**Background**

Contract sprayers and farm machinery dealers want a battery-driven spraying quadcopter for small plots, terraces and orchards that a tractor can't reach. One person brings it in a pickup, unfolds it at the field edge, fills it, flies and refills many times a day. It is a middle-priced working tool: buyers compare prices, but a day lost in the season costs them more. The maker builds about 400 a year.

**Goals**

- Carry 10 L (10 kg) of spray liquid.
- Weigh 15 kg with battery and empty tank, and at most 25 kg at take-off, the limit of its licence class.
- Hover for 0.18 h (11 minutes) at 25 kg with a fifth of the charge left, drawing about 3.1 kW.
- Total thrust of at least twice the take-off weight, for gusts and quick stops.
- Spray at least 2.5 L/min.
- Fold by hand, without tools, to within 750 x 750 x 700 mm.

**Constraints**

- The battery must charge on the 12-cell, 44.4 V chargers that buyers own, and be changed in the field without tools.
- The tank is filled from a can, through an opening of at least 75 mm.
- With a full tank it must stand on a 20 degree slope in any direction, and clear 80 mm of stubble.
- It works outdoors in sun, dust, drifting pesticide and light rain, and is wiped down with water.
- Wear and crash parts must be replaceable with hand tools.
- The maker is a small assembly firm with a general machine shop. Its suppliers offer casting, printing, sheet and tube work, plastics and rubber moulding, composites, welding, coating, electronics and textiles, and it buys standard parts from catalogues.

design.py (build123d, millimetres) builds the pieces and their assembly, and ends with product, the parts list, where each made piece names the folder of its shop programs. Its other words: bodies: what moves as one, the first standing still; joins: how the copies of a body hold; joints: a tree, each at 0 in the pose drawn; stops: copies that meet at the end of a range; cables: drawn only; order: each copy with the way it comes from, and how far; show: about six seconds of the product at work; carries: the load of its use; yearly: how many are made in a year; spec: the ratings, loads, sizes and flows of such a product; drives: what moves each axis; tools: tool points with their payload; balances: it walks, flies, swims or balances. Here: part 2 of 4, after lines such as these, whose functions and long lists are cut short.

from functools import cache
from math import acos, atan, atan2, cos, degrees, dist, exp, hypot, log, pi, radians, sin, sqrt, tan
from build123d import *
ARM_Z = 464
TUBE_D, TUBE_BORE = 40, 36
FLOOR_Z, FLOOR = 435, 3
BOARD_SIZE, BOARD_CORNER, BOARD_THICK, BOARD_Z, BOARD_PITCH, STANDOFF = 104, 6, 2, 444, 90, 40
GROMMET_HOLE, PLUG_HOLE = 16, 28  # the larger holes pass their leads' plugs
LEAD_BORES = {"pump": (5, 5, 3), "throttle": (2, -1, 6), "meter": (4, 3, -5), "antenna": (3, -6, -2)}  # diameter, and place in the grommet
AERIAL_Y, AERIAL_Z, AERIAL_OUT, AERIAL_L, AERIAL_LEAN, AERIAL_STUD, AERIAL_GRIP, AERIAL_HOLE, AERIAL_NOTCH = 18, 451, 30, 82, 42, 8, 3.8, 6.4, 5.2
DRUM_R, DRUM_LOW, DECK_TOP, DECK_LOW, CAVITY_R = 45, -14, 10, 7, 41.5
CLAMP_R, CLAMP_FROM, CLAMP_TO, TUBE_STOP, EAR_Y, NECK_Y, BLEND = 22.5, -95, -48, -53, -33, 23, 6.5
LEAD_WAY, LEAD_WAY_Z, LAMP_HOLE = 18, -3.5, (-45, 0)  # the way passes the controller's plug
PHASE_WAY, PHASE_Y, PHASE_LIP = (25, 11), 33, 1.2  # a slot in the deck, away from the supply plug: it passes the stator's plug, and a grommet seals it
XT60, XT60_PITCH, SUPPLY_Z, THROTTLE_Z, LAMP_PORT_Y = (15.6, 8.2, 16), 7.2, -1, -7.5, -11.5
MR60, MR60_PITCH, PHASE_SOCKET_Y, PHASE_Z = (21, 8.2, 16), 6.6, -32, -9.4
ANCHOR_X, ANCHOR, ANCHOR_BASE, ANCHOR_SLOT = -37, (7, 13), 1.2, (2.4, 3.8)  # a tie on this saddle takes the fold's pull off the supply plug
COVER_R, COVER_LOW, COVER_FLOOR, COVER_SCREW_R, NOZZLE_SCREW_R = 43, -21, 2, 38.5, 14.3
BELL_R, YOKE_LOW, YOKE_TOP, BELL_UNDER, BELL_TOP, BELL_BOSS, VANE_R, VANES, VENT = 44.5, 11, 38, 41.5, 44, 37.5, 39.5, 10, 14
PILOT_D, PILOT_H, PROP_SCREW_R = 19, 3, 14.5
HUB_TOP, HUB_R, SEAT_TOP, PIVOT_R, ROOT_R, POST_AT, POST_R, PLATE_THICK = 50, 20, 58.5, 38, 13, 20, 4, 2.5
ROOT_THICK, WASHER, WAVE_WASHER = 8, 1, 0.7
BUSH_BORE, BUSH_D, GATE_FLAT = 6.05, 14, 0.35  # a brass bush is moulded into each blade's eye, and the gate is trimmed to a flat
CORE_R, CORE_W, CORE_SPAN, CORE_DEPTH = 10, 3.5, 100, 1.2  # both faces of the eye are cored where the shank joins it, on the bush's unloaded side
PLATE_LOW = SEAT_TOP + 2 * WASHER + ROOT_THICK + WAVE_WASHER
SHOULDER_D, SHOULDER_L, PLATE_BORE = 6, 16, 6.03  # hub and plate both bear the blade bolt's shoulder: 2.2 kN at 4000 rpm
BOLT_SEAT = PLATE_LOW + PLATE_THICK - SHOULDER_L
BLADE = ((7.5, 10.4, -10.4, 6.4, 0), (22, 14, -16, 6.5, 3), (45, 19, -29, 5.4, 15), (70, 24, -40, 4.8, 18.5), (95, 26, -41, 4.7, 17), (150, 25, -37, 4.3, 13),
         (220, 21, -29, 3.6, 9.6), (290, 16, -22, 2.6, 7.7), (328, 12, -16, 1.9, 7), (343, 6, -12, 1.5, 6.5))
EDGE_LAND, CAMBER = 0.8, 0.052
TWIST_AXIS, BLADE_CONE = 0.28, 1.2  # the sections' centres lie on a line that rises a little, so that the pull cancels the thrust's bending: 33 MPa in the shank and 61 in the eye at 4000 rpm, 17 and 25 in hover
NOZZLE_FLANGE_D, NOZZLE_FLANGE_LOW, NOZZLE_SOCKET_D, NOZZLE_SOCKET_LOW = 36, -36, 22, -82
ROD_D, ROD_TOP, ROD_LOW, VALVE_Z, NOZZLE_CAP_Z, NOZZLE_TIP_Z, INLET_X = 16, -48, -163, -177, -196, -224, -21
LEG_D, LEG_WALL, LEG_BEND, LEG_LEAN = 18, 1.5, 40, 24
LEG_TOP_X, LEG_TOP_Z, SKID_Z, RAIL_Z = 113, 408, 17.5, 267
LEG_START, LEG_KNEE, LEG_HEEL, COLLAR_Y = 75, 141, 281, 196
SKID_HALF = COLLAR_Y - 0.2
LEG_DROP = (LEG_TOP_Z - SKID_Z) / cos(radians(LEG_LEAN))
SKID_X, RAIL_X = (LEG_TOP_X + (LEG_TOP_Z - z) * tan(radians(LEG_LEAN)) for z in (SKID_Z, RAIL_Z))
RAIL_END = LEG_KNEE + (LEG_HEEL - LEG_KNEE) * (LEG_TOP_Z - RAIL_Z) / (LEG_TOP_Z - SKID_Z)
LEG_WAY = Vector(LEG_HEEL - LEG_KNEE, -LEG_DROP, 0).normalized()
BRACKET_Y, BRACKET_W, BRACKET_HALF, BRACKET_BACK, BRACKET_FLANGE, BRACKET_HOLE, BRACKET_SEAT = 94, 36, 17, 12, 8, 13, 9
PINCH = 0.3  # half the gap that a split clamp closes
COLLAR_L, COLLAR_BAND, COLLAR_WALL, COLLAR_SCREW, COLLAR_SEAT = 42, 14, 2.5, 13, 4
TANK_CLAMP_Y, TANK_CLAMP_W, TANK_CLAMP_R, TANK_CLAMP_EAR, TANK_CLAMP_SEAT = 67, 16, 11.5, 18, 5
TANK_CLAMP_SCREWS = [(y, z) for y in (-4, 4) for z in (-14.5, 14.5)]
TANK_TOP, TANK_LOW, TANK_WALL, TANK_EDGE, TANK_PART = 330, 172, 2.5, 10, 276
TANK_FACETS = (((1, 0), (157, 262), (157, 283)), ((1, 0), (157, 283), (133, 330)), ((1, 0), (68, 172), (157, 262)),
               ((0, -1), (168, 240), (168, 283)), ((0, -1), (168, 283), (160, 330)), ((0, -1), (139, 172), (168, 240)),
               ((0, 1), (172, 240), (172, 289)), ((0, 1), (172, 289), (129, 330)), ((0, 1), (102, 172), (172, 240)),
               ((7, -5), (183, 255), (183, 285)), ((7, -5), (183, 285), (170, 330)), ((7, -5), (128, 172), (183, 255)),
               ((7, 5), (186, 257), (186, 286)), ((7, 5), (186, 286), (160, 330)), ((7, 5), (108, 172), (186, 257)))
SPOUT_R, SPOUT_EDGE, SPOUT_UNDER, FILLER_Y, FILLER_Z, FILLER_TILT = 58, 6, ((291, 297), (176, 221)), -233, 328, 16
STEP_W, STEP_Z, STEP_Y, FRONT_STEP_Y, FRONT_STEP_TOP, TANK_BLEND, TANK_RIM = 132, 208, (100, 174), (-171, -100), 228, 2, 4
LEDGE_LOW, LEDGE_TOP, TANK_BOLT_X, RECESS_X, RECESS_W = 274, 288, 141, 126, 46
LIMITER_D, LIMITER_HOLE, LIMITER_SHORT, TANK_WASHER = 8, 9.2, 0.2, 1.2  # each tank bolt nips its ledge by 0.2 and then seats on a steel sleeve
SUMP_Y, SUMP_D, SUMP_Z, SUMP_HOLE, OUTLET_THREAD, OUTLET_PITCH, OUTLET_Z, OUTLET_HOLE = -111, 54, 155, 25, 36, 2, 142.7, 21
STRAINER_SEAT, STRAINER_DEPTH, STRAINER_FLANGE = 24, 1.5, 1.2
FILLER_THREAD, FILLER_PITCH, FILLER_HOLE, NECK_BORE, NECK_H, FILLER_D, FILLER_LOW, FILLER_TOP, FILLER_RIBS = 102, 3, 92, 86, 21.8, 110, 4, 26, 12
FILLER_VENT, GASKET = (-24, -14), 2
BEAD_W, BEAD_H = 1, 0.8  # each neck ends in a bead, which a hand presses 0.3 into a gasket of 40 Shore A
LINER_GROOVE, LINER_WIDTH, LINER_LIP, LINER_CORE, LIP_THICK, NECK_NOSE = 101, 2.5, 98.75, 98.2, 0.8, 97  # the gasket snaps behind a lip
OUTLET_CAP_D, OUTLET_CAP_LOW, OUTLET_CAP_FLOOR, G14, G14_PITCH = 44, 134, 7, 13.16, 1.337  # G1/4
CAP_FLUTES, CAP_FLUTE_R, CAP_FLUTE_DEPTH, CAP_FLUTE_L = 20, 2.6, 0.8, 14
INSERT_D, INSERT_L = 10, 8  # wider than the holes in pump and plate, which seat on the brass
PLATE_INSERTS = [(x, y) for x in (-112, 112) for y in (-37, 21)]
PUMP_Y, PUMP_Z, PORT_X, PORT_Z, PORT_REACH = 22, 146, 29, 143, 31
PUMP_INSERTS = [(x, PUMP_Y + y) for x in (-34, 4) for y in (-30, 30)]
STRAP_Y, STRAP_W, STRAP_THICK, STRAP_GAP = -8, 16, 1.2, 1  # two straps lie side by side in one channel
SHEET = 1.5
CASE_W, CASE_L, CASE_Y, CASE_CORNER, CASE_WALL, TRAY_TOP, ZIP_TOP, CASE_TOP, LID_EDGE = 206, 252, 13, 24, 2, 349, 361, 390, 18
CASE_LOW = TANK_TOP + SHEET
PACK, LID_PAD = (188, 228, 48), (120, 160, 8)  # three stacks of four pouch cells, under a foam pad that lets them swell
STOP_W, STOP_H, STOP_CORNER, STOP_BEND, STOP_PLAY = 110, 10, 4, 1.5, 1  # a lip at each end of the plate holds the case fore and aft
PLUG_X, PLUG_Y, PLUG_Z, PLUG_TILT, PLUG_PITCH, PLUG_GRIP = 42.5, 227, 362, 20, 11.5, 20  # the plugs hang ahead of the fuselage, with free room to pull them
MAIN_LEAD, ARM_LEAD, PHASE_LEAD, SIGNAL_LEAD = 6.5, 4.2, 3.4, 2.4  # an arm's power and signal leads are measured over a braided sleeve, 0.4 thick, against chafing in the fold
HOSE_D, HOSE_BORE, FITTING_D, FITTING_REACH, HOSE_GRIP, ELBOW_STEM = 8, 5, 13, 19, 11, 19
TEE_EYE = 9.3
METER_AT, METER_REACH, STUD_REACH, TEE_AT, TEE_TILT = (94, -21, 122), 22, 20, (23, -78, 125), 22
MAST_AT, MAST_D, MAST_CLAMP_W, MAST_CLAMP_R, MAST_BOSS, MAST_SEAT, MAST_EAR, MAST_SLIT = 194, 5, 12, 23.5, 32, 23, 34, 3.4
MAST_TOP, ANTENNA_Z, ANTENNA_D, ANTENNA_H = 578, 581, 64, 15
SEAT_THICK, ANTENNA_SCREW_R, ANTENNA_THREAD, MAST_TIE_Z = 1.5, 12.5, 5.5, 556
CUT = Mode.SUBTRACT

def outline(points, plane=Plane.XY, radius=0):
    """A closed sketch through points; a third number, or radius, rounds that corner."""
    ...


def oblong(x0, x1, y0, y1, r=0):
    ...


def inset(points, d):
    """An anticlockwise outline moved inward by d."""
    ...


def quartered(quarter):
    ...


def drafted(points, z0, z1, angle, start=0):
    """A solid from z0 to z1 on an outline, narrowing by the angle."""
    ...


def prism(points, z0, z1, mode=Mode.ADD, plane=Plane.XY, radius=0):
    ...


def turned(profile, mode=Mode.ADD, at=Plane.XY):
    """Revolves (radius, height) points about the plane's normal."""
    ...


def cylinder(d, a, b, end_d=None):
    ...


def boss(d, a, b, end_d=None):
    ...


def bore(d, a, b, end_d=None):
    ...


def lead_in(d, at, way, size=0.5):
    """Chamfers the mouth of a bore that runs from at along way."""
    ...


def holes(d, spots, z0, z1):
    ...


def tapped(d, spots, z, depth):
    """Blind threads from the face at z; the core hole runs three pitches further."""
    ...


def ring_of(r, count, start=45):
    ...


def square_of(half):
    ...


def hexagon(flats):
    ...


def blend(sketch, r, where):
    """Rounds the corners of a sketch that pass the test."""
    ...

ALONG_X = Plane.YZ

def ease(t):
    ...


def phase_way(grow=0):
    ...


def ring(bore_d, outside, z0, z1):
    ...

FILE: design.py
def make_supply_tie():
    """Through the saddle and round an arm's three leads."""
    half, low, top = ANCHOR[1] / 2, SUPPLY_Z - ARM_LEAD / 2 - 0.3, ANCHOR_SLOT[0]
    loop = [(-half, low, 4), (half, low, 4), (half, top, 0), (-half, top, 0)]
    with BuildPart() as tie:
        prism(inset(loop, -1), -1.5, 1.5, plane=ALONG_X)
        prism(oblong(half, half + 4, top - 4, top), -2.2, 2.2, plane=ALONG_X)
        prism(loop, -3, 3, CUT, ALONG_X)
    return tie.part


def make_lead_bush():
    """Split, so that it goes round the leads once their plug has passed; the split is drawn shut"""
    r = LEAD_WAY / 2
    with BuildPart() as bush:
        turned([(r - 1, -1), (r + 1.5, -1), (r + 1.5, 0), (r, 0), (r, 5), (r - 1, 5)])
    return bush.part


PHASE_TAILS = (-MR60_PITCH, 0, MR60_PITCH)


def make_phase_grommet():
    """Comes on the stator's tails, tight on each; its flange stands over the deck and sheds the water."""
    with BuildPart() as grommet:
        prism(phase_way(), DECK_LOW, DECK_TOP)
        prism(phase_way(PHASE_LIP), DECK_TOP, DECK_TOP + 1)
        add(drafted(phase_way(0.8), DECK_LOW, DECK_LOW - 1.5, 35))
        holes(PHASE_LEAD, [(x, PHASE_Y) for x in PHASE_TAILS], 0, DECK_TOP + 1)
    return grommet.part


def make_arm_lamp():
    with BuildPart() as lamp:
        prism(oblong(CLAMP_TO - 6, -COVER_R - 0.3, -21, 21, 3), -34, DRUM_LOW)
        fillet(lamp.faces().sort_by(Axis.Z)[0].edges(), 2.5)
        prism(oblong(CLAMP_FROM, CLAMP_TO + 0.1, -30, 30), -CLAMP_R - 0.1, 0, CUT)
        holes(2.4, [*((CLAMP_TO - 6.5, y) for y in range(-15, 16, 5)), *((x, y) for x in (CLAMP_TO - 2.3, CLAMP_TO + 1.7) for y in (-21.5, 21.5))], -35, DRUM_LOW - 3)  # the lens's flutes
    return lamp.part


def hub_plan():
    with BuildSketch() as plan:
        Circle(HUB_R)
        SlotCenterToCenter(2 * PIVOT_R, 2 * ROOT_R)
        blend(plan, BLEND, lambda v: 5 < abs(v.X) < HUB_R - 1)
    return plan.sketch


def seat_plan():
    """The raised seat of one blade, with the foot of its post."""
    a = acos((ROOT_R - POST_R) / (PIVOT_R - POST_AT))
    with BuildSketch() as plan:
        add(outline([(c - r * cos(a), s * r * sin(a)) for c, r, s in ((POST_AT, POST_R, -1), (PIVOT_R, ROOT_R, -1), (PIVOT_R, ROOT_R, 1), (POST_AT, POST_R, 1))]))
        for c, r in ((POST_AT, POST_R), (PIVOT_R, ROOT_R)):
            with Locations((c, 0)):
                Circle(r)
    return plan.sketch


PIVOTS, POSTS = [(s * PIVOT_R, 0) for s in (1, -1)], [(s * POST_AT, 0) for s in (1, -1)]


@cache
def make_propeller_hub():
    with BuildPart() as hub:
        extrude(Plane.XY.offset(BELL_TOP) * hub_plan(), HUB_TOP - BELL_TOP, dir=(0, 0, 1))
        for turn in (0, 180):
            extrude(Pos(0, 0, HUB_TOP) * Rot(0, 0, turn) * seat_plan(), SEAT_TOP - HUB_TOP, dir=(0, 0, 1))
        add([cylinder(2 * POST_R, (x, y, SEAT_TOP), (x, y, PLATE_LOW)) for x, y in POSTS])
        holes(PILOT_D, [(0, 0)], BELL_TOP, HUB_TOP)
        lead_in(PILOT_D, (0, 0, BELL_TOP), (0, 0, 1))
        holes(4.5, ring_of(PROP_SCREW_R, 4), BELL_TOP, HUB_TOP)
        holes(5, PIVOTS, BELL_TOP, SEAT_TOP)
        holes(SHOULDER_D, PIVOTS, BOLT_SEAT, SEAT_TOP)
        tapped(3, POSTS, PLATE_LOW, -7)
    return hub.part


def make_hub_plate(pivot_hole=PLATE_BORE):
    with BuildPart() as plate:
        with BuildSketch(Plane.XY.offset(PLATE_LOW)) as plan:
            Rectangle(2 * PIVOT_R, 13)
            with Locations(*PIVOTS):
                Circle(ROOT_R)
            blend(plan, 10, lambda v: abs(abs(v.Y) - 6.5) < 0.01)
        extrude(amount=PLATE_THICK)
        holes(pivot_hole, PIVOTS, PLATE_LOW, PLATE_LOW + PLATE_THICK)
        holes(3.4, POSTS, PLATE_LOW, PLATE_LOW + PLATE_THICK)
    return plate.part


def blade_rows(count=26):
    """Even stations on a smooth curve through BLADE."""
    rates = [[(v - u) / (b[0] - a[0]) for u, v in zip(a, b)] for a, b in zip(BLADE, BLADE[1:])]
    slopes = [rates[0], *([2 * p * q / (p + q) if p * q > 0 else 0 for p, q in zip(a, b)] for a, b in zip(rates, rates[1:])), rates[-1]]
    rows = []
    for i in range(count):
        x = BLADE[0][0] + (BLADE[-1][0] - BLADE[0][0]) * i / (count - 1)
        k = max(j for j in range(len(rates)) if BLADE[j][0] <= x)
        h = BLADE[k + 1][0] - BLADE[k][0]
        t = (x - BLADE[k][0]) / h
        rows.append([a + (b - a) * ease(t) + h * t * (1 - t) * ((1 - t) * p - t * q) for a, b, p, q in zip(BLADE[k], BLADE[k + 1], slopes[k], slopes[k + 1])])
    return rows


def aerofoil(row, side):
    """Control points from the leading to the trailing edge: side 1 is the back, -1 the face, 0 the camber line. The shank's full section runs out into the foil's."""
    x, lead, trail, thick, angle = row
    chord, foil, rise = lead - trail, ease((x - 15) / 50), max(0, x - ROOT_R) * tan(radians(BLADE_CONE))
    return [Vector(x, lead - f * chord, rise + (TWIST_AXIS - f) * chord * tan(radians(angle)) + c * CAMBER * foil * chord + side * (EDGE_LAND + (shank + (t - shank) * foil) * (thick - EDGE_LAND)) / 2)
            for f, shank, t, c in ((0, 0, 0, 0), (0.02, 1.5, 1.15, 0.2), (0.3, 0.65, 1.45, 1.9), (0.62, 1.5, 0.7, 1.3), (1, 0, 0, 0))]


@cache
def blade_skin():
    sections = []
    for row in blade_rows():
        back, face = aerofoil(row, 1), aerofoil(row, -1)
        sections.append(Wire([Edge.make_bezier(*back), Edge.make_line(back[-1], face[-1]), Edge.make_bezier(*face[::-1]), Edge.make_line(face[0], back[0])]))
    return Solid.make_loft(sections)


@cache
def make_ccw_blade():
    """Eye and shank are packed through a gate in the root. Blades are weighed and paired, and each rotor is balanced."""
    half = ROOT_THICK / 2
    with BuildPart() as piece:
        add(blade_skin())
        turned([(BUSH_D / 2, -half), (ROOT_R - 0.1, -half), (ROOT_R, 0), (ROOT_R - 0.1, half), (BUSH_D / 2, half)])
        split(bisect_by=ALONG_X.offset(GATE_FLAT - ROOT_R))
        with BuildSketch(Plane.XY.offset(half - CORE_DEPTH), Plane.XY.rotated((180, 0, 0)).offset(half - CORE_DEPTH)):
            SlotArc(Edge.make_circle(CORE_R, start_angle=-CORE_SPAN / 2, end_angle=CORE_SPAN / 2), CORE_W)
        extrude(amount=2 * CORE_DEPTH, taper=-10, mode=CUT)
    return piece.part


def make_blade_bush():
    return ring(BUSH_BORE, BUSH_D, -ROOT_THICK / 2, ROOT_THICK / 2)


@cache
def make_cw_blade():
    with BuildPart() as piece:
        add(make_ccw_blade())
        mirror(about=Plane.XZ, mode=Mode.REPLACE)
    return piece.part


# ---------------------------------------------------------------- nozzles

NOZZLE_SOCKET_PROFILE = [(6.5, COVER_LOW), (NOZZLE_FLANGE_D / 2, COVER_LOW), (NOZZLE_FLANGE_D / 2, NOZZLE_FLANGE_LOW + 0.5), (NOZZLE_FLANGE_D / 2 - 0.5, NOZZLE_FLANGE_LOW), (NOZZLE_SOCKET_D / 2, NOZZLE_FLANGE_LOW),
                         (NOZZLE_SOCKET_D / 2, NOZZLE_SOCKET_LOW + 0.8), (NOZZLE_SOCKET_D / 2 - 0.8, NOZZLE_SOCKET_LOW), (ROD_D / 2 + 0.55, NOZZLE_SOCKET_LOW), (ROD_D / 2 + 0.05, NOZZLE_SOCKET_LOW + 0.5),
                         (ROD_D / 2 + 0.05, ROD_TOP), (6.5, ROD_TOP)]


def make_nozzle_socket():
    with BuildPart() as socket:
        turned(NOZZLE_SOCKET_PROFILE)
        holes(3.4, ring_of(NOZZLE_SCREW_R, 4), COVER_LOW, NOZZLE_FLANGE_LOW)
    return socket.part


def make_nozzle_rod():
    return ring(ROD_D - 2, ROD_D, ROD_LOW, ROD_TOP)


INLET_TOP, COLLAR_EAR = VALVE_Z + FITTING_REACH + 3, 12


def make_nozzle_body():
    """Rod collar, hose inlet, anti-drip valve and the stem for the cap."""
    with BuildPart() as body:
        turned([(0, ROD_LOW), (ROD_D / 2, ROD_LOW), (ROD_D / 2, ROD_LOW + 11), (11.5, ROD_LOW + 11), (11.5, ROD_LOW + 1), (8, ROD_LOW - 2), (8, VALVE_Z - 10), (10, VALVE_Z - 11), (10, NOZZLE_CAP_Z - 14), (0, NOZZLE_CAP_Z - 14)])
        boss(7, (-5, COLLAR_EAR, ROD_LOW + 7), (5, COLLAR_EAR, ROD_LOW + 7))
        prism(oblong(-0.6, 0.6, 0, 20), ROD_LOW + 1, ROD_LOW + 12, CUT)
        bore(3.3, (0, COLLAR_EAR, ROD_LOW + 7), (12, COLLAR_EAR, ROD_LOW + 7))
        bore(6, (5, COLLAR_EAR, ROD_LOW + 7), (12, COLLAR_EAR, ROD_LOW + 7))
        bore(3, (0, COLLAR_EAR, ROD_LOW + 7), (-12, COLLAR_EAR, ROD_LOW + 7))
        turned([(0, INLET_X - 7.5), (7, INLET_X - 7.5), (8.5, INLET_X - 6), (8.5, -12), (11, -9), (11, 11), (14, 13), (14, 17), (15.5, 17), (15.5, 27), (12, 31), (5, 31), (5, 35), (0, 35)], at=Plane((0, 0, VALVE_Z), (0, 1, 0), (1, 0, 0)))
        add([cylinder(4, (18, y, VALVE_Z + z), (27, y, VALVE_Z + z)) for y, z in ring_of(15, 6, 0)])
        boss(FITTING_D, (INLET_X, 0, VALVE_Z), (INLET_X, 0, INLET_TOP))
        bore(HOSE_D, (INLET_X, 0, INLET_TOP), (INLET_X, 0, INLET_TOP - HOSE_GRIP))
        bore(HOSE_BORE, (INLET_X, 0, INLET_TOP), (INLET_X, 0, VALVE_Z))
        bore(6, (INLET_X - 4, 0, VALVE_Z), (20, 0, VALVE_Z))
        bore(HOSE_BORE, (0, 0, VALVE_Z), (0, 0, NOZZLE_TIP_Z))
    return body.part


def make_nozzle_cap():
    z = NOZZLE_CAP_Z
    with BuildPart() as cap:
        turned([(10, z), (15.5, z), (16.5, z - 1), (16.5, z - 13), (13, z - 15), (12.5, z - 24), (5.5, z - 24), (5.5, z - 17), (10, z - 17)])
        with Locations((0, 0, z - 18)), PolarLocations(14, 6):
            Box(4, 4, 11)
    return cap.part


def make_nozzle_tip():
    z = NOZZLE_CAP_Z
    with BuildPart() as tip:
        turned([(2.5, z - 14), (8, z - 14), (8, z - 17), (5.5, z - 17), (5.5, NOZZLE_TIP_Z), (0.6, NOZZLE_TIP_Z), (0.6, NOZZLE_TIP_Z + 3), (2.5, NOZZLE_TIP_Z + 5)])
        prism([(-1, NOZZLE_TIP_Z), (1, NOZZLE_TIP_Z), (0, NOZZLE_TIP_Z + 2)], -8, 8, CUT, ALONG_X)
    return tip.part


# ---------------------------------------------------------------- landing gear

LEG_PATH = [(LEG_START, 0), (LEG_KNEE, 0), (LEG_HEEL, -LEG_DROP), (SKID_HALF + 0.4, -LEG_DROP)]


@cache
def make_leg():
    with BuildPart() as leg:
        with BuildLine():
            FilletPolyline(*LEG_PATH, radius=LEG_BEND)
        with BuildSketch(Plane.YZ.offset(LEG_START)):
            Circle(LEG_D / 2)
            Circle(LEG_D / 2 - LEG_WALL, mode=CUT)
        sweep()
    return leg.part


def leg_tube(half):
    boss(LEG_D, (-half, 0, 0), (half, 0, 0))
    bore(LEG_D - 2 * LEG_WALL, (-half, 0, 0), (half, 0, 0))


RAIL_HALF = RAIL_END - 3


def make_rail():
    """Coped at both ends to the legs that it is welded between."""
    with BuildPart() as rail:
        leg_tube(RAIL_HALF)
        for s in (-1, 1):
            way = Vector(s * LEG_WAY.X, LEG_WAY.Y, 0)
            bore(LEG_D, Vector(s * RAIL_END, 0, 0) - way * 30, Vector(s * RAIL_END, 0, 0) + way * 30)
        holes(3, [(0, 0)], 0, LEG_D)  # weld vent
    return rail.part


def make_skid_tube():
    with BuildPart() as tube:
        leg_tube(SKID_HALF)
    return tube.part


def collar_profile():
    r, end, band = LEG_D / 2, COLLAR_L / 2, COLLAR_BAND / 2
    half = [(SKID_Z, band - 0.5), (SKID_Z - 1.3, band + 0.5), (SKID_Z - 1.3, end - 7), (SKID_Z - 0.5, end - 6), (SKID_Z - 0.5, end - 4.5), (r + 3, end - 0.3), (r, end)]
    return [(a, -b) for a, b in half[::-1]] + half


def collar_hollows():
    r, top, end, band = LEG_D / 2, SKID_Z - 1.3 - COLLAR_WALL, COLLAR_L / 2, COLLAR_BAND / 2
    side = [(0, band - 0.2), (top, band + 0.8), (top, end - 6), (r + 1.5, end - 3.2), (0, end - 2.4)]
    return [side, [(a, -b) for a, b in side], [(0, 2 - band), (top + 1, 3 - band), (top + 1, band - 3), (0, band - 2)]]


@cache
def collar_body():
    with BuildPart() as body:
        turned([(0, -COLLAR_L / 2), *collar_profile(), (0, COLLAR_L / 2)], at=ALONG_X)
        split(bisect_by=Plane.XY.offset(PINCH))
        add([collar_recess(COLLAR_SEAT), Rot(0, 0, 180) * collar_recess(COLLAR_SEAT + 1.8)], mode=CUT)
    return body.part


@cache
def make_collar_half():
    """Two of these clamp a leg and the skid tube end to end, and serve as a foot."""
    with BuildPart() as hollow:
        for profile in collar_hollows():
            turned(profile, at=ALONG_X)
        for s in (-1, 1):
            add(drafted(oblong(-5.4, 5.4, *sorted((s * (LEG_D / 2 - 1.2), s * SKID_Z))), 0, SKID_Z, -1), mode=CUT)
        boss(LEG_D, (-COLLAR_L, 0, 0), (COLLAR_L, 0, 0))
    with BuildPart() as half:
        add(collar_body())
        add(hollow.part, mode=CUT)
        holes(3.3, [(0, -COLLAR_SCREW)], 0, COLLAR_SEAT)
        holes(2.45, [(0, COLLAR_SCREW)], 0, SKID_Z)
    return half.part


def collar_recess(seat):
    """For one screw's head or the other's tip; it is open to the side."""
    return drafted([(-3.1, -SKID_Z - 3, 0), (3.1, -SKID_Z - 3, 0), (3.1, 3 - COLLAR_SCREW, 2.8), (-3.1, 3 - COLLAR_SCREW, 2.8)], seat, SKID_Z + 1, -1)


BRACKET_TOP = FLOOR_Z - LEG_TOP_Z
BRACKET_BOLTS = [(BRACKET_Y + x - LEG_TOP_X, z) for x, z in square_of(BRACKET_HOLE)]


def make_leg_bracket():
    """The leg lies along z here; y is up. Of the flange's four threads the two under the arm are used, so one bracket serves every corner."""
    reach, under = BRACKET_BOLTS[0][0] - 7, BRACKET_TOP - BRACKET_FLANGE
    with BuildPart() as bracket:
        prism([(-PINCH, -BRACKET_HALF, 0), (-PINCH, BRACKET_TOP, 0), (reach, BRACKET_TOP, 0), (reach, under, 3), (-BRACKET_BACK, under, BLEND), (-BRACKET_BACK, -BRACKET_HALF, 2)], -BRACKET_W / 2, BRACKET_W / 2)
        holes(LEG_D, [(0, 0)], -BRACKET_W, BRACKET_W)
        add([cylinder(3, (0, y, z), (-BRACKET_BACK - 3, y, z)) for y, z in square_of(BRACKET_HOLE)], mode=CUT)
        for x, z in BRACKET_BOLTS:
            blind = x > -BRACKET_BACK
            bore(4, (x, BRACKET_TOP, z), (x, BRACKET_TOP - (7.2 if blind else BRACKET_FLANGE), z))
            bore(3.3, (x, BRACKET_TOP, z), (x, BRACKET_TOP - 9.3, z))
    return bracket.part


def make_bracket_cap():
    with BuildPart() as cap:
        prism([(PINCH, -BRACKET_HALF, 0), (BRACKET_BACK, -BRACKET_HALF, 2), (BRACKET_BACK, BRACKET_HALF, 2), (PINCH, BRACKET_HALF, 0)], -BRACKET_W / 2, BRACKET_W / 2)
        holes(LEG_D, [(0, 0)], -BRACKET_W, BRACKET_W)
        for y, z in square_of(BRACKET_HOLE):
            bore(3.4, (0, y, z), (BRACKET_BACK, y, z))
            bore(6, (BRACKET_SEAT, y, z), (BRACKET_BACK, y, z))
    return cap.part


TAB_TOP, TAB_BOLT = LEDGE_LOW - RAIL_Z, TANK_BOLT_X - RAIL_X


def clamp_lobes():
    """A tank clamp seen along its screws: each has a lobe of its own."""
    ear, half = TANK_CLAMP_EAR, TANK_CLAMP_W / 2
    end = [(ear, -half, 3.5), (ear, -2.6, 2), (ear - 3.4, 0, 1.6), (ear, 2.6, 2), (ear, half, 3.5)]
    return outline(end + [(-y, -z, r) for y, z, r in end], ALONG_X)


def tank_clamp_blank():
    """The rail lies along z here; the tab carries the tank."""
    back, tip = -TANK_CLAMP_R, TAB_BOLT - 6.5
    with BuildPart() as blank:
        prism([(-PINCH, -TANK_CLAMP_EAR, 0), (-PINCH, TANK_CLAMP_EAR, 0), (back, TANK_CLAMP_EAR, 1.5), (back, TAB_TOP, 3.3), (tip, TAB_TOP, 0), (tip, 0, 2), (back, 0, 5.3), (back, -TANK_CLAMP_EAR, 1.5)], -TANK_CLAMP_W / 2, TANK_CLAMP_W / 2)
        holes(LEG_D, [(0, 0)], -TANK_CLAMP_W, TANK_CLAMP_W)
    return blank.part


def make_tank_clamp():
    with BuildPart() as clamp:
        add(tank_clamp_blank())
        extrude(clamp_lobes(), 50, both=True, mode=Mode.INTERSECT)
        add([cylinder(2.5, (0, y, z), (-TANK_CLAMP_R - 1, y, z)) for z, y in TANK_CLAMP_SCREWS], mode=CUT)
        bore(5, (TAB_BOLT, -1, 0), (TAB_BOLT, TAB_TOP, 0))
    return clamp.part


def tank_cap_blank():
    with BuildPart() as blank:
        with BuildSketch(Plane.XY.offset(-TANK_CLAMP_W / 2)) as section:
            Circle(TANK_CLAMP_R)
            add(outline(oblong(-TANK_CLAMP_SEAT, TANK_CLAMP_SEAT, -TANK_CLAMP_EAR, TANK_CLAMP_EAR)))
            blend(section, 2.6, lambda v: 0 < v.X < TANK_CLAMP_R - 1 and abs(v.Y) < TANK_CLAMP_R)
            add(outline(oblong(-20, PINCH, -20, 20)), mode=CUT)
            Circle(LEG_D / 2, mode=CUT)
        extrude(amount=TANK_CLAMP_W)
    return blank.part


def make_tank_clamp_cap():
    with BuildPart() as cap:
        add(tank_cap_blank())
        extrude(clamp_lobes(), 50, both=True, mode=Mode.INTERSECT)
        add([cylinder(2.9, (0, y, z), (TANK_CLAMP_R, y, z)) for z, y in TANK_CLAMP_SCREWS], mode=CUT)
    return cap.part


# ---------------------------------------------------------------- tank

FILLER = Pos(0, FILLER_Y, FILLER_Z) * Rot(FILLER_TILT, 0, 0)


def facet(way, a, b, sink):
    """Cuts away what lies outside the plane through a and b (distance, height; a is the lower), moved in by sink."""
    way = Vector(*way).normalized()
    out = (way * (b[1] - a[1]) + Vector(0, 0, a[0] - b[0])).normalized()
    split(bisect_by=Plane(way * a[0] + Vector(0, 0, a[1]) - out * sink, z_dir=out), keep=Keep.BOTTOM)


def pillow(x0, x1, y0, y1, z0, z1, r, wall):
    """A rounded block, made smaller by the wall."""
    with BuildPart() as block:
        prism(oblong(x0 + wall, x1 - wall, y0 + wall, y1 - wall), z0 + wall, z1 - wall)
        fillet(block.edges(), r - wall)
    return block.part


@cache
def tank_body(wall):
    """The tank's outside, or with its wall the room inside."""
    with BuildPart() as belly:
        prism(oblong(-200, 200, -200, 200), TANK_LOW + TANK_EDGE, TANK_TOP - TANK_EDGE)
        for (x, y), a, b in TANK_FACETS:
            for s in (1, -1) if x else (1,):
                facet((s * x, y), a, b, TANK_EDGE)
        offset(amount=TANK_EDGE - wall, kind=Kind.ARC)
    with BuildPart() as spout:
        r = SPOUT_R - SPOUT_EDGE
        prism([(-r, FILLER_Y - r, r), (r, FILLER_Y - r, r), (r, -130, 0), (-r, -130, 0)], STEP_Z + SPOUT_EDGE, 360)
        split(bisect_by=Plane(FILLER * Pos(0, 0, -SPOUT_EDGE)), keep=Keep.BOTTOM)
        facet((0, -1), *SPOUT_UNDER[::-1], SPOUT_EDGE)
        facet((0, 1), (-158, 310), (-177, 345), SPOUT_EDGE)
        offset(amount=SPOUT_EDGE - wall, kind=Kind.ARC)
    with BuildPart() as stop:  # for the battery
        add(drafted(oblong(-74, 74, -156, -134), TANK_TOP - 12, TANK_TOP + 6, 30))
        offset(amount=5 - wall, kind=Kind.ARC)
    with BuildPart() as sump:
        turned([(0, SUMP_Z + wall), (SUMP_D / 2 - wall, SUMP_Z + wall, 6 - wall), (SUMP_D / 2 + 1.5 - wall, 195), (0, 195)], at=Plane((0, SUMP_Y, 0)))
    steps = [pillow(-STEP_W / 2, STEP_W / 2, *span, STEP_Z, top, 5, wall) for span, top in ((STEP_Y, TANK_PART + 8), (FRONT_STEP_Y, FRONT_STEP_TOP))]
    corners = [Rot(0, 0, turn) * Pos(0, y) for turn in (0, 180) for y in (-TANK_CLAMP_Y, TANK_CLAMP_Y)]
    over, under = pillow(RECESS_X, 200, -RECESS_W / 2, RECESS_W / 2, LEDGE_TOP, 400, 5, -wall), pillow(TANK_BOLT_X - 12, 200, -13, 13, 150, LEDGE_LOW, 4, -wall)
    with BuildPart() as pocket:
        turned([(0, -1), (INSERT_D / 2 + wall, -1), (INSERT_D / 2 + wall, INSERT_L + 1.5 + wall, wall), (0, INSERT_L + 1.5 + wall)])
    with BuildPart() as tank:
        add(belly.part)
        for bulge in (*steps, spout.part, stop.part, sump.part):
            add(bulge)
            fillet(tank.edges(Select.NEW), TANK_BLEND + wall)
        add([at * recess for at in corners for recess in (over, under)], mode=CUT)
        fillet(tank.edges(Select.NEW), TANK_RIM - wall)
        add(pillow(-200, 200, STRAP_Y - 17, STRAP_Y + 17, TANK_TOP - 2, 400, 1, -wall), mode=CUT)
        add([at * cylinder(LIMITER_HOLE + 2 * wall, (TANK_BOLT_X, 0, LEDGE_LOW - 1), (TANK_BOLT_X, 0, LEDGE_TOP + 1)) for at in corners]
            + [Pos(x, y, TANK_TOP) * Rot(180, 0, 0) * pocket.part for x, y in PLATE_INSERTS] + [Pos(x, y, TANK_LOW) * pocket.part for x, y in PUMP_INSERTS], mode=CUT)
        if wall:
            fillet(tank.edges(Select.NEW), wall / 2)
    return tank.part

@cache
def make_tank():
    with BuildPart() as tank:
        add(tank_body(0))
        add(tank_body(TANK_WALL), mode=CUT)
        add(FILLER * cylinder(FILLER_HOLE, (0, 0, 1), (0, 0, -TANK_WALL - 0.5)), mode=CUT)
        holes(SUMP_HOLE, [(0, SUMP_Y)], SUMP_Z - 1, SUMP_Z + TANK_WALL + 1)
    return tank.part


NECK_PROFILE = [(NECK_BORE / 2, -2.4), (FILLER_HOLE / 2 - 0.7, -2.4), (FILLER_HOLE / 2 - 0.2, -1.9), (FILLER_HOLE / 2 - 0.2, 0), (SPOUT_R - SPOUT_EDGE, 0), (SPOUT_R - SPOUT_EDGE, 3), (FILLER_THREAD / 2 - 2.2, 3),
                (FILLER_THREAD / 2 - 2.2, 9), (FILLER_THREAD / 2, 9), (FILLER_THREAD / 2, NECK_H - 4.5), (NECK_NOSE / 2, NECK_H - 2), (NECK_NOSE / 2, NECK_H - BEAD_H),
                (NECK_BORE / 2 + BEAD_W + BEAD_H, NECK_H - BEAD_H), (NECK_BORE / 2 + BEAD_W, NECK_H), (NECK_BORE / 2, NECK_H)]


def make_filler_neck():
    with BuildPart() as neck:
        turned(NECK_PROFILE)
    return neck.part


OUTLET_PROFILE = [(OUTLET_HOLE / 2, SUMP_Z + 2.4), (SUMP_HOLE / 2 - 0.6, SUMP_Z + 2.4), (SUMP_HOLE / 2 - 0.2, SUMP_Z + 2), (SUMP_HOLE / 2 - 0.2, SUMP_Z), (20.5, SUMP_Z), (20.5, SUMP_Z - 1.5), (OUTLET_THREAD / 2 - 1.4, SUMP_Z - 1.5),
                  (OUTLET_THREAD / 2 - 1.4, SUMP_Z - 4.65), (OUTLET_THREAD / 2, SUMP_Z - 4.65), (OUTLET_THREAD / 2, OUTLET_Z + BEAD_H + 0.6), (OUTLET_THREAD / 2 - 0.6, OUTLET_Z + BEAD_H),
                  (STRAINER_SEAT / 2 + BEAD_W + BEAD_H, OUTLET_Z + BEAD_H), (STRAINER_SEAT / 2 + BEAD_W, OUTLET_Z), (STRAINER_SEAT / 2, OUTLET_Z), (STRAINER_SEAT / 2, OUTLET_Z + STRAINER_DEPTH), (OUTLET_HOLE / 2, OUTLET_Z + STRAINER_DEPTH)]


def make_outlet_neck():
    with BuildPart() as neck:
        turned(OUTLET_PROFILE)
    return neck.part


FILLER_UNDER = FILLER_TOP - 2.5
LINER_TOP = FILLER_UNDER - 0.2  # the grooving bar stays off the cap's floor
LIP_LOW = LINER_TOP - LINER_WIDTH - LIP_THICK


@cache
def filler_cap_body():
    r = FILLER_D / 2
    with BuildPart() as cap:
        turned([(0, FILLER_LOW), (r, FILLER_LOW), (r, FILLER_LOW + 2.5), (r - 1.7, FILLER_LOW + 3.5), (r - 2, FILLER_TOP, 2), (r - 7, FILLER_TOP), (r - 8, FILLER_TOP - 0.5), (7, FILLER_TOP - 0.5), (6, FILLER_TOP), (0, FILLER_TOP)])
        add([Rot(0, 0, k * 360 / FILLER_RIBS) * drafted(oblong(r - 4, r - 0.3, -6, 6, 1.2), FILLER_LOW + 1, FILLER_TOP - 2.5, 1) for k in range(FILLER_RIBS)])
    return cap.part


def make_filler_cap():
    with BuildPart() as cap:
        add(filler_cap_body())
        holes(FILLER_THREAD, [(0, 0)], FILLER_LOW, LIP_LOW)
        holes(LINER_CORE, [(0, 0)], LIP_LOW, FILLER_UNDER)
        holes(LINER_LIP, [(0, 0)], LIP_LOW, LINER_TOP)
        holes(LINER_GROOVE, [(0, 0)], LINER_TOP - LINER_WIDTH, LINER_TOP)
        holes(8, [FILLER_VENT], FILLER_UNDER, FILLER_TOP)
    return cap.part


FILLER_GASKET, OUTLET_GASKET = (NECK_BORE - 6, LINER_GROOVE - 1), (OUTLET_HOLE, OUTLET_THREAD - 2.2)


def make_filler_gasket():
    return ring(*FILLER_GASKET, 0, GASKET)


def make_outlet_gasket():
    return ring(*OUTLET_GASKET, 0, GASKET)


def make_strainer():
    """A thimble, trapped by the outlet's gasket, that keeps grit from the pump's valves. Its mesh is left out"""
    r, flange = OUTLET_HOLE / 2 - 0.2, STRAINER_SEAT / 2 - 0.2
    with BuildPart() as frame:
        turned([(r - 1.5, 0), (flange, 0), (flange, STRAINER_FLANGE), (r, STRAINER_FLANGE), (r, 10), (r - 1.5, 12), (r - 2, 36), (0, 36), (0, 34.5), (r - 3.2, 34.5), (r - 2.8, 11)])
        with Locations((0, 0, 23)), PolarLocations(r - 2, 4):
            Box(6, 8, 18, mode=CUT)
    return frame.part


def make_cap_vent():
    with BuildPart() as vent:
        turned([(1, -5), (3.2, -5), (4.6, -2), (4, -2), (4, 0), (8, 0), (8, 2), (4, 4), (1, 4)])
        prism(oblong(5, 19, -3, 3, 2), 0.6, 3)
    return vent.part


OUTLET_FLOOR_Z, OUTLET_CAP_TOP = OUTLET_CAP_LOW + OUTLET_CAP_FLOOR, SUMP_Z - 2


def cap_section():
    with BuildSketch() as section:
        Circle(OUTLET_CAP_D / 2)
        with PolarLocations(OUTLET_CAP_D / 2 + CAP_FLUTE_R - CAP_FLUTE_DEPTH, CAP_FLUTES):
            Circle(CAP_FLUTE_R, mode=CUT)
    return section.sketch


def make_outlet_cap():
    r = OUTLET_CAP_D / 2
    with BuildPart() as cap:
        turned([(G14 / 2, OUTLET_CAP_LOW), (r - 1, OUTLET_CAP_LOW), (r, OUTLET_CAP_LOW + 1), (r, OUTLET_CAP_TOP - 0.5), (r - 0.5, OUTLET_CAP_TOP), (OUTLET_THREAD / 2, OUTLET_CAP_TOP), (OUTLET_THREAD / 2, OUTLET_FLOOR_Z + 3.15),
                (OUTLET_THREAD / 2 + 0.2, OUTLET_FLOOR_Z + 3.15), (OUTLET_THREAD / 2 + 0.2, OUTLET_FLOOR_Z), (G14 / 2, OUTLET_FLOOR_Z)])
        holes(2 * CAP_FLUTE_R, ring_of(r + CAP_FLUTE_R - CAP_FLUTE_DEPTH, CAP_FLUTES, 0), OUTLET_CAP_TOP - CAP_FLUTE_L, OUTLET_CAP_TOP)
    return cap.part


# ---------------------------------------------------------------- battery

STRAP_X = CASE_W / 2 + STRAP_THICK / 2


STOP_AT = CASE_L / 2 + STOP_PLAY - STOP_BEND  # from the middle of the case to the start of a lip's bend


def battery_plate_plan(reach=STOP_AT, corner=0):
    """Its two tongues end at that reach from the middle of the case."""
    (_, front), (ear, rear), half = PLATE_INSERTS[0], PLATE_INSERTS[-1], STOP_W / 2
    side = [(half, CASE_Y - reach, corner), (half, -104, 3), (98, -104, 14), (98, front - 8, 5), (ear + 8, front - 8, 6), (ear + 8, rear + 8, 6), (98, rear + 8, 5), (98, 108, 14), (half, 108, 10), (half, CASE_Y + reach, corner)]
    with BuildSketch(Plane.XY.offset(TANK_TOP)) as plan:
        add(outline(side + [(-x, y, r) for x, y, r in side[::-1]]))
        with GridLocations(100, 22, 2, 9):
            SlotOverall(72, 12, mode=CUT)
        with Locations((-STRAP_X, STRAP_Y), (STRAP_X, STRAP_Y)):
            SlotOverall(2 * STRAP_W + STRAP_GAP + 6, 4, 90, mode=CUT)
        for x, y in PLATE_INSERTS:  # the slots take up the tank's shrinkage
            with Locations((x, y)):
                SlotOverall(8, 4.5, degrees(atan(y / x)), mode=CUT)
    return plan.sketch


def make_battery_plate():
    inside, top = STOP_AT + STOP_BEND, CASE_LOW + STOP_H
    with BuildPart() as lip:
        prism([(STOP_AT, TANK_TOP), (inside + SHEET, TANK_TOP, STOP_BEND + SHEET), (inside + SHEET, top), (inside, top), (inside, CASE_LOW, STOP_BEND), (STOP_AT, CASE_LOW)], -STOP_W / 2, STOP_W / 2, plane=ALONG_X)
        fillet(lip.faces().sort_by(Axis.Z)[-1].edges().filter_by(Axis.Y), STOP_CORNER)
    with BuildPart() as plate:
        extrude(battery_plate_plan(), SHEET, dir=(0, 0, 1))
        add([Pos(0, CASE_Y) * Rot(0, 0, turn) * lip.part for turn in (0, 180)])
    return plate.part


CASE_PLAN = oblong(-CASE_W / 2, CASE_W / 2, CASE_Y - CASE_L / 2, CASE_Y + CASE_L / 2, CASE_CORNER)


def case_body(rim, top, edge, wall):
    way = 1 if top > rim else -1
    with BuildPart() as body:
        prism(inset(CASE_PLAN, wall), rim, top - way * wall)
        fillet(body.faces().sort_by(Axis.Z)[-1 if way > 0 else 0].edges(), edge - wall)
    return body.part


LID, TRAY = (ZIP_TOP, CASE_TOP, LID_EDGE), (TRAY_TOP, CASE_LOW, 4)


def case_shell(shape):
    with BuildPart() as shell:
        add(case_body(*shape, 0))
        add(case_body(*shape, CASE_WALL), mode=CUT)
    return shell.part


def make_case_lid():
    return case_shell(LID)


def make_case_tray():
    return case_shell(TRAY)


PACK_LOW, PACK_LEAD_Z = CASE_LOW + CASE_WALL, (TRAY_TOP + ZIP_TOP) / 2
PACK_PLAN = oblong(-PACK[0] / 2, PACK[0] / 2, CASE_Y - PACK[1] / 2, CASE_Y + PACK[1] / 2, 8)


def make_case_zip():
    with BuildPart() as band:
        prism(CASE_PLAN, TRAY_TOP, ZIP_TOP)
        for z in (TRAY_TOP + 1.5, ZIP_TOP - 4):
            add(Solid.extrude(outline(oblong(-150, 150, -150, 150), Plane.XY.offset(z)) - outline(inset(CASE_PLAN, 0.8), Plane.XY.offset(z)), (0, 0, 2.5)), mode=CUT)
        prism(inset(CASE_PLAN, CASE_WALL), TRAY_TOP, ZIP_TOP, CUT)
        for x in (-PLUG_X, PLUG_X):
            prism(oblong(x - 10, x + 10, CASE_Y + 100, 200), PACK_LEAD_Z - 3.5, ZIP_TOP, CUT)
    return band.part


FOAM = 15


def make_case_foam():
    """Keeps the pack in the middle of the case."""
    with BuildPart() as foam:
        prism(inset(CASE_PLAN, CASE_WALL), PACK_LOW, PACK_LOW + FOAM)
        prism(PACK_PLAN, PACK_LOW, PACK_LOW + FOAM, CUT)
    return foam.part


def make_battery():
    with BuildPart() as pack:
        prism(PACK_PLAN, PACK_LOW, PACK_LOW + PACK[2])
        fillet(pack.faces().sort_by(Axis.Z)[-1].edges(), 4)
    return pack.part


def make_lid_pad():
    w, l, h = LID_PAD
    with BuildPart() as pad:
        prism(oblong(-w / 2, w / 2, CASE_Y - l / 2, CASE_Y + l / 2), CASE_TOP - CASE_WALL - h, CASE_TOP - CASE_WALL)
    return pad.part


def xt_plan(w, t):
    """The keyed outline of an XT plug; minus is the pole at the chamfered end, toward +x."""
    return [(-w / 2, -t / 2, 0.5), (w / 2 - t / 3, -t / 2, 0), (w / 2, -t / 6, 0), (w / 2, t / 6, 0), (w / 2 - t / 3, t / 2, 0), (-w / 2, t / 2, 0.5)]


PLUS, MINUS = -1, 1  # the poles' sides along a plug's x


def xt_pocket(w, t, h):
    return Solid.extrude(outline(inset([(x, y, 0) for x, y, _ in xt_plan(w, t)], 1), Plane.XY.offset(h / 2)), (0, 0, h / 2))


def xt_socket(w, t, h):
    prism(xt_plan(w, t), 0, h)
    add(xt_pocket(w, t, h), mode=CUT)


def xt_plug(w, t, h, grip=None):
    """Stands on its socket's mouth."""
    with BuildPart() as plug:
        prism(xt_plan(w, t), 0, grip or h / 2)
        prism(inset([(x, y, 0) for x, y, _ in xt_plan(w, t)], 0.98), 0.5 - h / 2, 0)
    return plug.part


MAIN_PLUG, XT90, XT30 = (24, 12, 24), (21, 10.5, 22), (10.2, 5.2, 10)
PACK_SOCKET = Pos(0, PLUG_Y, PLUG_Z) * Rot(PLUG_TILT, 0, 0)


def make_battery_socket():
    with BuildPart() as socket:
        xt_socket(*MAIN_PLUG)
    return socket.part


def make_battery_lead():
    """From the pack, out through the zip and up into a socket."""
    start, base, knee = Vector(0, CASE_Y + PACK[1] / 2, PACK_LEAD_Z), PACK_SOCKET.position, (PACK_SOCKET * Pos(0, 0, -42)).position
    with BuildPart() as lead:
        with BuildLine(mode=Mode.PRIVATE) as path:
            FilletPolyline(start, start + Vector(0, 20, 0), knee, base, radius=3 * MAIN_LEAD)
        sweep(Face(Wire.make_circle(MAIN_LEAD / 2, Plane(start, z_dir=(0, 1, 0)))), path.wire())
    return lead.part


def make_battery_strap():
    """One of a pair: the other lies beside it, turned round, with its buckle on the far side."""
    r, x, low, y = LID_EDGE, CASE_W / 2, TANK_TOP, (STRAP_W + STRAP_GAP) / 2
    loop = [(-x, low, 0.5), (x, low, 0.5), (x, CASE_TOP, r), (-x, CASE_TOP, r)]
    with BuildPart() as strap:
        prism(inset(loop, -STRAP_THICK), -y - STRAP_W / 2, -y + STRAP_W / 2, plane=Plane.XZ)
        prism(oblong(x + 0.5, x + STRAP_THICK + 0.5, y - 7, y + 7), CASE_LOW + 3, CASE_LOW + 14)
        prism(oblong(x + STRAP_THICK + 0.3, x + 7, y - 12, y + 12, 2), CASE_LOW + 3, CASE_LOW + 14)  # buckle, clear of the other strap
        prism(loop, -y - STRAP_W, -y + STRAP_W, CUT, Plane.XZ)
    return strap.part


# ---------------------------------------------------------------- pump and plumbing

def make_pump():
    """Motor case, crank room, diaphragm head and foot; the shaft lies along x."""
    foot, port = TANK_LOW - PUMP_Z, PORT_Z - PUMP_Z
    with BuildPart() as pump:
        turned([(0, -55), (21.5, -55), (23, -53.5), (23, -8), (21, -6), (21, 18), (0, 18)], at=ALONG_X)
        prism(oblong(-21, 21, -19, 20, 4), 16, 39, plane=ALONG_X)
        prism(oblong(-38, 8, -16, 16), 12, foot - 1)
        prism(oblong(-41, 11, -37, 37, 5), foot - 4, foot)
        boss(18, (PORT_X, -PORT_REACH, port), (PORT_X, PORT_REACH, port))
        add([cylinder(6, (16, y, z), (41, y, z)) for y, z in square_of(16.5)] + [cylinder(8, (39, 0, 0), (42, 0, 0))])
        for s in (-1, 1):  # the valve cover's ribs and ears, and the head's tie bolts
            prism(oblong(s * 19 - 1, s * 19 + 1, -16.5, 16.5), 39, 40.5, plane=ALONG_X)
            boss(8, (34, s * 19, 0), (41, s * 19, 0))
            boss(9, (16, s * 24, 8.5), (36, s * 24, 8.5))
        for y, z in (*square_of(16.5), (0, 0), (-19, 0), (19, 0)):  # the heads' sockets
            prism([(y + a, z + b) for a, b in hexagon(2.5)], 39.5, 42, CUT, ALONG_X)
        turned([(0, -53), (4, -53), (4, -49), (20, -49), (20, -14), (4, -14), (4, -4), (17, -4), (17, 14), (0, 14)], CUT, ALONG_X)
        bore(7, (PORT_X, -PORT_REACH, port), (PORT_X, PORT_REACH, port))
        bore(22, (PORT_X - 7, 0, port), (PORT_X + 5, 0, port))
        for s in (-1, 1):
            bore(G14, (PORT_X, s * PORT_REACH, port), (PORT_X, s * (PORT_REACH - 9), port))
        holes(5.5, [(x, y - PUMP_Y) for x, y in PUMP_INSERTS], foot - 4, foot)
    return pump.part


def make_pump_rotor():
    """Shaft, magnet rotor and the eccentric that works the diaphragm."""
    with BuildPart() as rotor:
        turned([(0, -52.9), (3.97, -52.9), (3.97, -46), (19.4, -46), (19.4, -17), (3.97, -17), (3.97, 4), (0, 4)], at=ALONG_X)
        boss(22, (3, 0, 1.5), (11, 0, 1.5))
    return rotor.part


def make_flow_meter():
    with BuildPart() as meter:
        turned([(0, -10), (18, -10), (18, 9), (13, 10), (12, 15), (4, 15), (3, 19), (0, 19)], at=ALONG_X)
        for y, z in ring_of(18, 3, 270):
            boss(7, (-8, y, z), (10, y, z))
            add(Pos(10, y, z) * Rot(0, 90, 0) * tapping_screw(9.5))
        boss(17, (0, -METER_REACH, 0), (0, METER_REACH, 0))
        bore(22, (-6, 0, 0), (6, 0, 0))
        bore(7, (0, -METER_REACH, 0), (0, METER_REACH, 0))
        for s in (-1, 1):
            bore(G14, (0, s * METER_REACH, 0), (0, s * (METER_REACH - 8), 0))
    return meter.part


def ports(*ways):
    """Push-in ports for 8 mm hose that meet at the origin."""
    for way in ways:
        turned([(0, -4 if len(ways) != 2 else 0), (5, -4 if len(ways) != 2 else 0), (5, 4), (FITTING_D / 2, 6), (FITTING_D / 2, FITTING_REACH), (0, FITTING_REACH)], at=Plane((0, 0, 0), z_dir=way))
    for way in ways:
        bore(HOSE_BORE, (0, 0, 0), Vector(way) * FITTING_REACH)
        bore(HOSE_D, Vector(way) * (FITTING_REACH - HOSE_GRIP), Vector(way) * FITTING_REACH)


def make_tee():
    with BuildPart() as tee:
        for x in (-TEE_EYE, TEE_EYE):
            boss(7, (x, -3, TEE_EYE), (x, 3, TEE_EYE))
            bore(3.2, (x, -3, TEE_EYE), (x, 3, TEE_EYE))
        ports((1, 0, 0), (-1, 0, 0), (0, 0, 1))
    return tee.part


def make_union():
    with BuildPart() as union:
        ports((0, 0, 1), (0, 0, -1))
    return union.part


STUD = 6.5


def make_stud_elbow():
    """G1/4 stud up, hose along x."""
    with BuildPart() as elbow:
        turned([(0, -6), (6, -6), (6.5, 6), (6.5, ELBOW_STEM - 6), (G14 / 2, ELBOW_STEM - 6), (G14 / 2, ELBOW_STEM + STUD), (0, ELBOW_STEM + STUD)])
        prism(hexagon(15), ELBOW_STEM - 6, ELBOW_STEM)
        ports((1, 0, 0))
        bore(6, (0, 0, -3), (0, 0, ELBOW_STEM + STUD))
    return elbow.part


def make_stud_fitting():
    with BuildPart() as fitting:
        turned([(0, -STUD), (G14 / 2, -STUD), (G14 / 2, 0), (7, 0), (7, STUD_REACH), (0, STUD_REACH)])
        prism(hexagon(15), 0, 11)
        bore(HOSE_BORE, (0, 0, -STUD), (0, 0, STUD_REACH))
        bore(HOSE_D, (0, 0, STUD_REACH - HOSE_GRIP), (0, 0, STUD_REACH))
    return fitting.part


RING_H = 3


def make_release_ring():
    with BuildPart() as collet:
        turned([(HOSE_D / 2, 0), (5.2, 0), (5.2, 1), (FITTING_D / 2, 1), (FITTING_D / 2, RING_H), (HOSE_D / 2, RING_H)])
    return collet.part


def hose(start, end, *via, pull=1.0):
    """8 x 5 hose between two fittings' mouths."""
    a, b = Plane(start), Plane(end)
    p, q = a.origin + a.z_dir * (RING_H + 1), b.origin + b.z_dir * (RING_H + 1)
    middle = Edge.make_spline([p, *map(Vector, via), q], [a.z_dir * pull, b.z_dir * -pull])
    with BuildPart() as piece:
        with BuildSketch(a.offset(-HOSE_GRIP)):
            Circle(HOSE_D / 2)
            Circle(HOSE_BORE / 2, mode=CUT)
        sweep(path=Wire([Edge.make_line(a.origin - a.z_dir * HOSE_GRIP, p), middle, Edge.make_line(q, b.origin - b.z_dir * HOSE_GRIP)]))
    return piece.part


def make_cable_tie(d=FITTING_D, tube=LEG_D):
    """Round a tube and the tee, hose or lead that lies along it."""
    drop, big, small = (tube + d) / 2, tube / 2, d / 2
    a = acos((big - small) / drop)
    with BuildPart() as tie:
        for grow, mode in ((1, Mode.ADD), (0, CUT)):
            spot = lambda r, c, s: (s * (r + grow) * sin(a), c - (r + grow) * cos(a))
            band = Face(Wire([Edge.make_three_point_arc(spot(big, 0, 1), (0, big + grow), spot(big, 0, -1)), Edge.make_line(spot(big, 0, -1), spot(small, -drop, -1)),
                              Edge.make_three_point_arc(spot(small, -drop, -1), (0, -drop - small - grow), spot(small, -drop, 1)), Edge.make_line(spot(small, -drop, 1), spot(big, 0, 1))]))
            extrude(band, 1.5, both=True, mode=mode)
            if grow:
                prism(oblong(-2, 2, -drop - small - 4, -drop - small), -2.2, 2.2)
    return tie.part


def make_lead_tie():
    """Round a pair of battery leads, on their grommet: it takes the pull on the plug."""
    with BuildPart() as tie:
        prism(oblong(-MAIN_LEAD - 1.2, MAIN_LEAD + 1.2, -MAIN_LEAD / 2 - 1, MAIN_LEAD / 2 + 1, MAIN_LEAD / 2 + 1), 0, 3)
        prism(oblong(MAIN_LEAD + 0.2, MAIN_LEAD + 4.2, -2, 2), 0, 4)
        prism(oblong(-MAIN_LEAD - 0.1, MAIN_LEAD + 0.1, -MAIN_LEAD / 2, MAIN_LEAD / 2, MAIN_LEAD / 2), 0, 4, CUT)
    return tie.part


def floor_grommet(hole, bores):
    """Shuts a hole of the floor round its lines; each bore is a diameter and a place."""
    r = hole / 2
    with BuildPart() as grommet:
        turned([(0, -1.5), (r + 2, -1.5), (r + 2, 0), (r, 0), (r, FLOOR), (r + 0.9, FLOOR), (r - 0.2, FLOOR + 1.5), (0, FLOOR + 1.5)])
        for d, x, y in bores:
            holes(d, [(x, y)], -1.5, FLOOR + 1.5)
    return grommet.part


MAIN_BESIDE = MAIN_LEAD / 2 + 0.1


def make_grommet():
    return floor_grommet(GROMMET_HOLE, [(HOSE_D, 0, 0)])


# These two are slit from the side, and go round their leads once the plugs have passed; the slit is drawn shut
def make_battery_grommet():
    return floor_grommet(PLUG_HOLE, [(MAIN_LEAD, s * MAIN_BESIDE, 0) for s in (-1, 1)])


def make_lead_grommet():
    return floor_grommet(PLUG_HOLE, LEAD_BORES.values())


# ---------------------------------------------------------------- avionics

BOARD_TOP = BOARD_Z + BOARD_THICK
DECK_Z = BOARD_TOP + STANDOFF
XT90_PITCH, XT90_HOLE, XT30_PITCH, XT30_HOLE, PAD_HOLE = 11, 6.2, 5, 1.8, 4.5
ARM_SOCKETS = [(-27, -29), (27, -29), (27, 29), (-27, 29)]
PUMP_SOCKET, AVIONICS_HEADER = (0, -43), (-45, 0)
BATTERY_PADS = [(x, 41.5) for x in (-21, -6.5, 6.5, 21)]  # minus, plus, plus, minus


def make_distribution_board():
    with BuildPart() as board:
        prism(oblong(-BOARD_SIZE / 2, BOARD_SIZE / 2, -BOARD_SIZE / 2, BOARD_SIZE / 2, BOARD_CORNER), 0, BOARD_THICK)
        holes(3.2, square_of(BOARD_PITCH / 2), 0, BOARD_THICK)
        holes(XT90_HOLE, [(x + s * XT90_PITCH / 2, y) for x, y in ARM_SOCKETS for s in (-1, 1)], 0, BOARD_THICK)
        holes(XT30_HOLE, [(PUMP_SOCKET[0] + s * XT30_PITCH / 2, PUMP_SOCKET[1]) for s in (-1, 1)], 0, BOARD_THICK)
        holes(PAD_HOLE, BATTERY_PADS, 0, BOARD_THICK)
    return board.part


def board_socket(size, pitch, pin):
    with BuildPart() as socket:
        xt_socket(*size)
        add([cylinder(pin, (s * pitch / 2, 0, 0), (s * pitch / 2, 0, -BOARD_THICK - 1.5)) for s in (-1, 1)])
    return socket.part


def make_standoff():
    with BuildPart() as standoff:
        prism(hexagon(5.5), 0, STANDOFF)
        boss(3, (0, 0, 0), (0, 0, -6))
        bore(3, (0, 0, STANDOFF), (0, 0, STANDOFF - 8))
    return standoff.part


def make_avionics_plate():
    half, waist = BOARD_PITCH / 2 + 6, BOARD_PITCH / 2 - 22
    with BuildPart() as plate:
        prism(quartered(((half, half, 6), (half - 12, half, 5), (half - 12, waist, 6))), 0, SHEET)
        holes(3.4, square_of(BOARD_PITCH / 2), 0, SHEET)
    return plate.part


FC, RECEIVER, FC_X, RECEIVER_X = (54, 40, 15), (26, 40, 12), -18, 34


def module(size):
    """A boxed unit with a row of sockets in two of its sides."""
    w, l, h = size
    with BuildPart() as box:
        prism(oblong(-w / 2, w / 2, -l / 2, l / 2, 3), 0, h)
        chamfer(box.faces().sort_by(Axis.Z)[-1].edges(), 1)
        with Locations((0, 0, h / 2)), GridLocations(12, l, int(w // 12), 2):
            Box(9, 2, 4, mode=CUT)
    return box.part


def make_mast_clamp():
    """The arm lies along z here; y is up."""
    with BuildPart() as clamp:
        with BuildSketch(Plane.XY.offset(-MAST_CLAMP_W / 2)) as section:
            Circle(MAST_CLAMP_R)
            add(outline(oblong(-7, 7, -MAST_EAR, MAST_BOSS, 2)))
            blend(section, 3.3, lambda v: abs(abs(v.X) - 7) < 0.01 and abs(v.Y) < MAST_CLAMP_R)
            Circle(TUBE_D / 2, mode=CUT)
            add(outline(oblong(-MAST_SLIT / 2, MAST_SLIT / 2, -MAST_EAR, 0)), mode=CUT)
        extrude(amount=MAST_CLAMP_W)
        bore(MAST_D + 0.1, (0, MAST_SEAT, 0), (0, MAST_BOSS, 0))
        bore(3.4, (0, 4.5 - MAST_EAR, 0), (8, 4.5 - MAST_EAR, 0))
        bore(3, (0, 4.5 - MAST_EAR, 0), (-8, 4.5 - MAST_EAR, 0))
    return clamp.part


def make_mast():
    return ring(MAST_D - 2, MAST_D, ARM_Z + MAST_SEAT, MAST_TOP)


ANTENNA_SCREWS, ANTENNA_LEAD = ring_of(ANTENNA_SCREW_R, 4), LEAD_BORES["antenna"][0]
SEAT_PROFILE = [(0, 0), (16, 0), (16, -SEAT_THICK), (7, -SEAT_THICK), (4, -11), (MAST_D / 2 + 0.05, -11), (MAST_D / 2 + 0.05, MAST_TOP - ANTENNA_Z), (0, MAST_TOP - ANTENNA_Z)]


def make_antenna_seat():
    with BuildPart() as seat:
        turned(SEAT_PROFILE)
        holes(3.4, ANTENNA_SCREWS, -SEAT_THICK, 0)
    return seat.part


def make_antenna():
    r = ANTENNA_D / 2
    with BuildPart() as puck:
        turned([(0, 0), (r, 0, 5), (r, ANTENNA_H - 4, 5), (r - 13, ANTENNA_H, 20), (0, ANTENNA_H)])
        boss(7, (0, 3 - r, 7), (0, -r - 4, 7))
        holes(3, ANTENNA_SCREWS, 0, ANTENNA_THREAD)
    return puck.part


def make_aerial():
    """A whip with a knuckle, on a bulkhead stud."""
    with BuildPart() as whip:
        turned([(0, -AERIAL_STUD), (3, -AERIAL_STUD), (3, 0), (4.5, 0), (4.5, AERIAL_OUT), (0, AERIAL_OUT)])
        with Locations((0, 0, AERIAL_OUT)):
            Sphere(5.2)
        turned([(0, 0), (3.8, 0), (3.8, 24), (3.2, 26), (3.2, AERIAL_L, 3), (0, AERIAL_L)], at=Plane((0, 0, AERIAL_OUT), z_dir=(1, 0, 0)))
    return whip.part
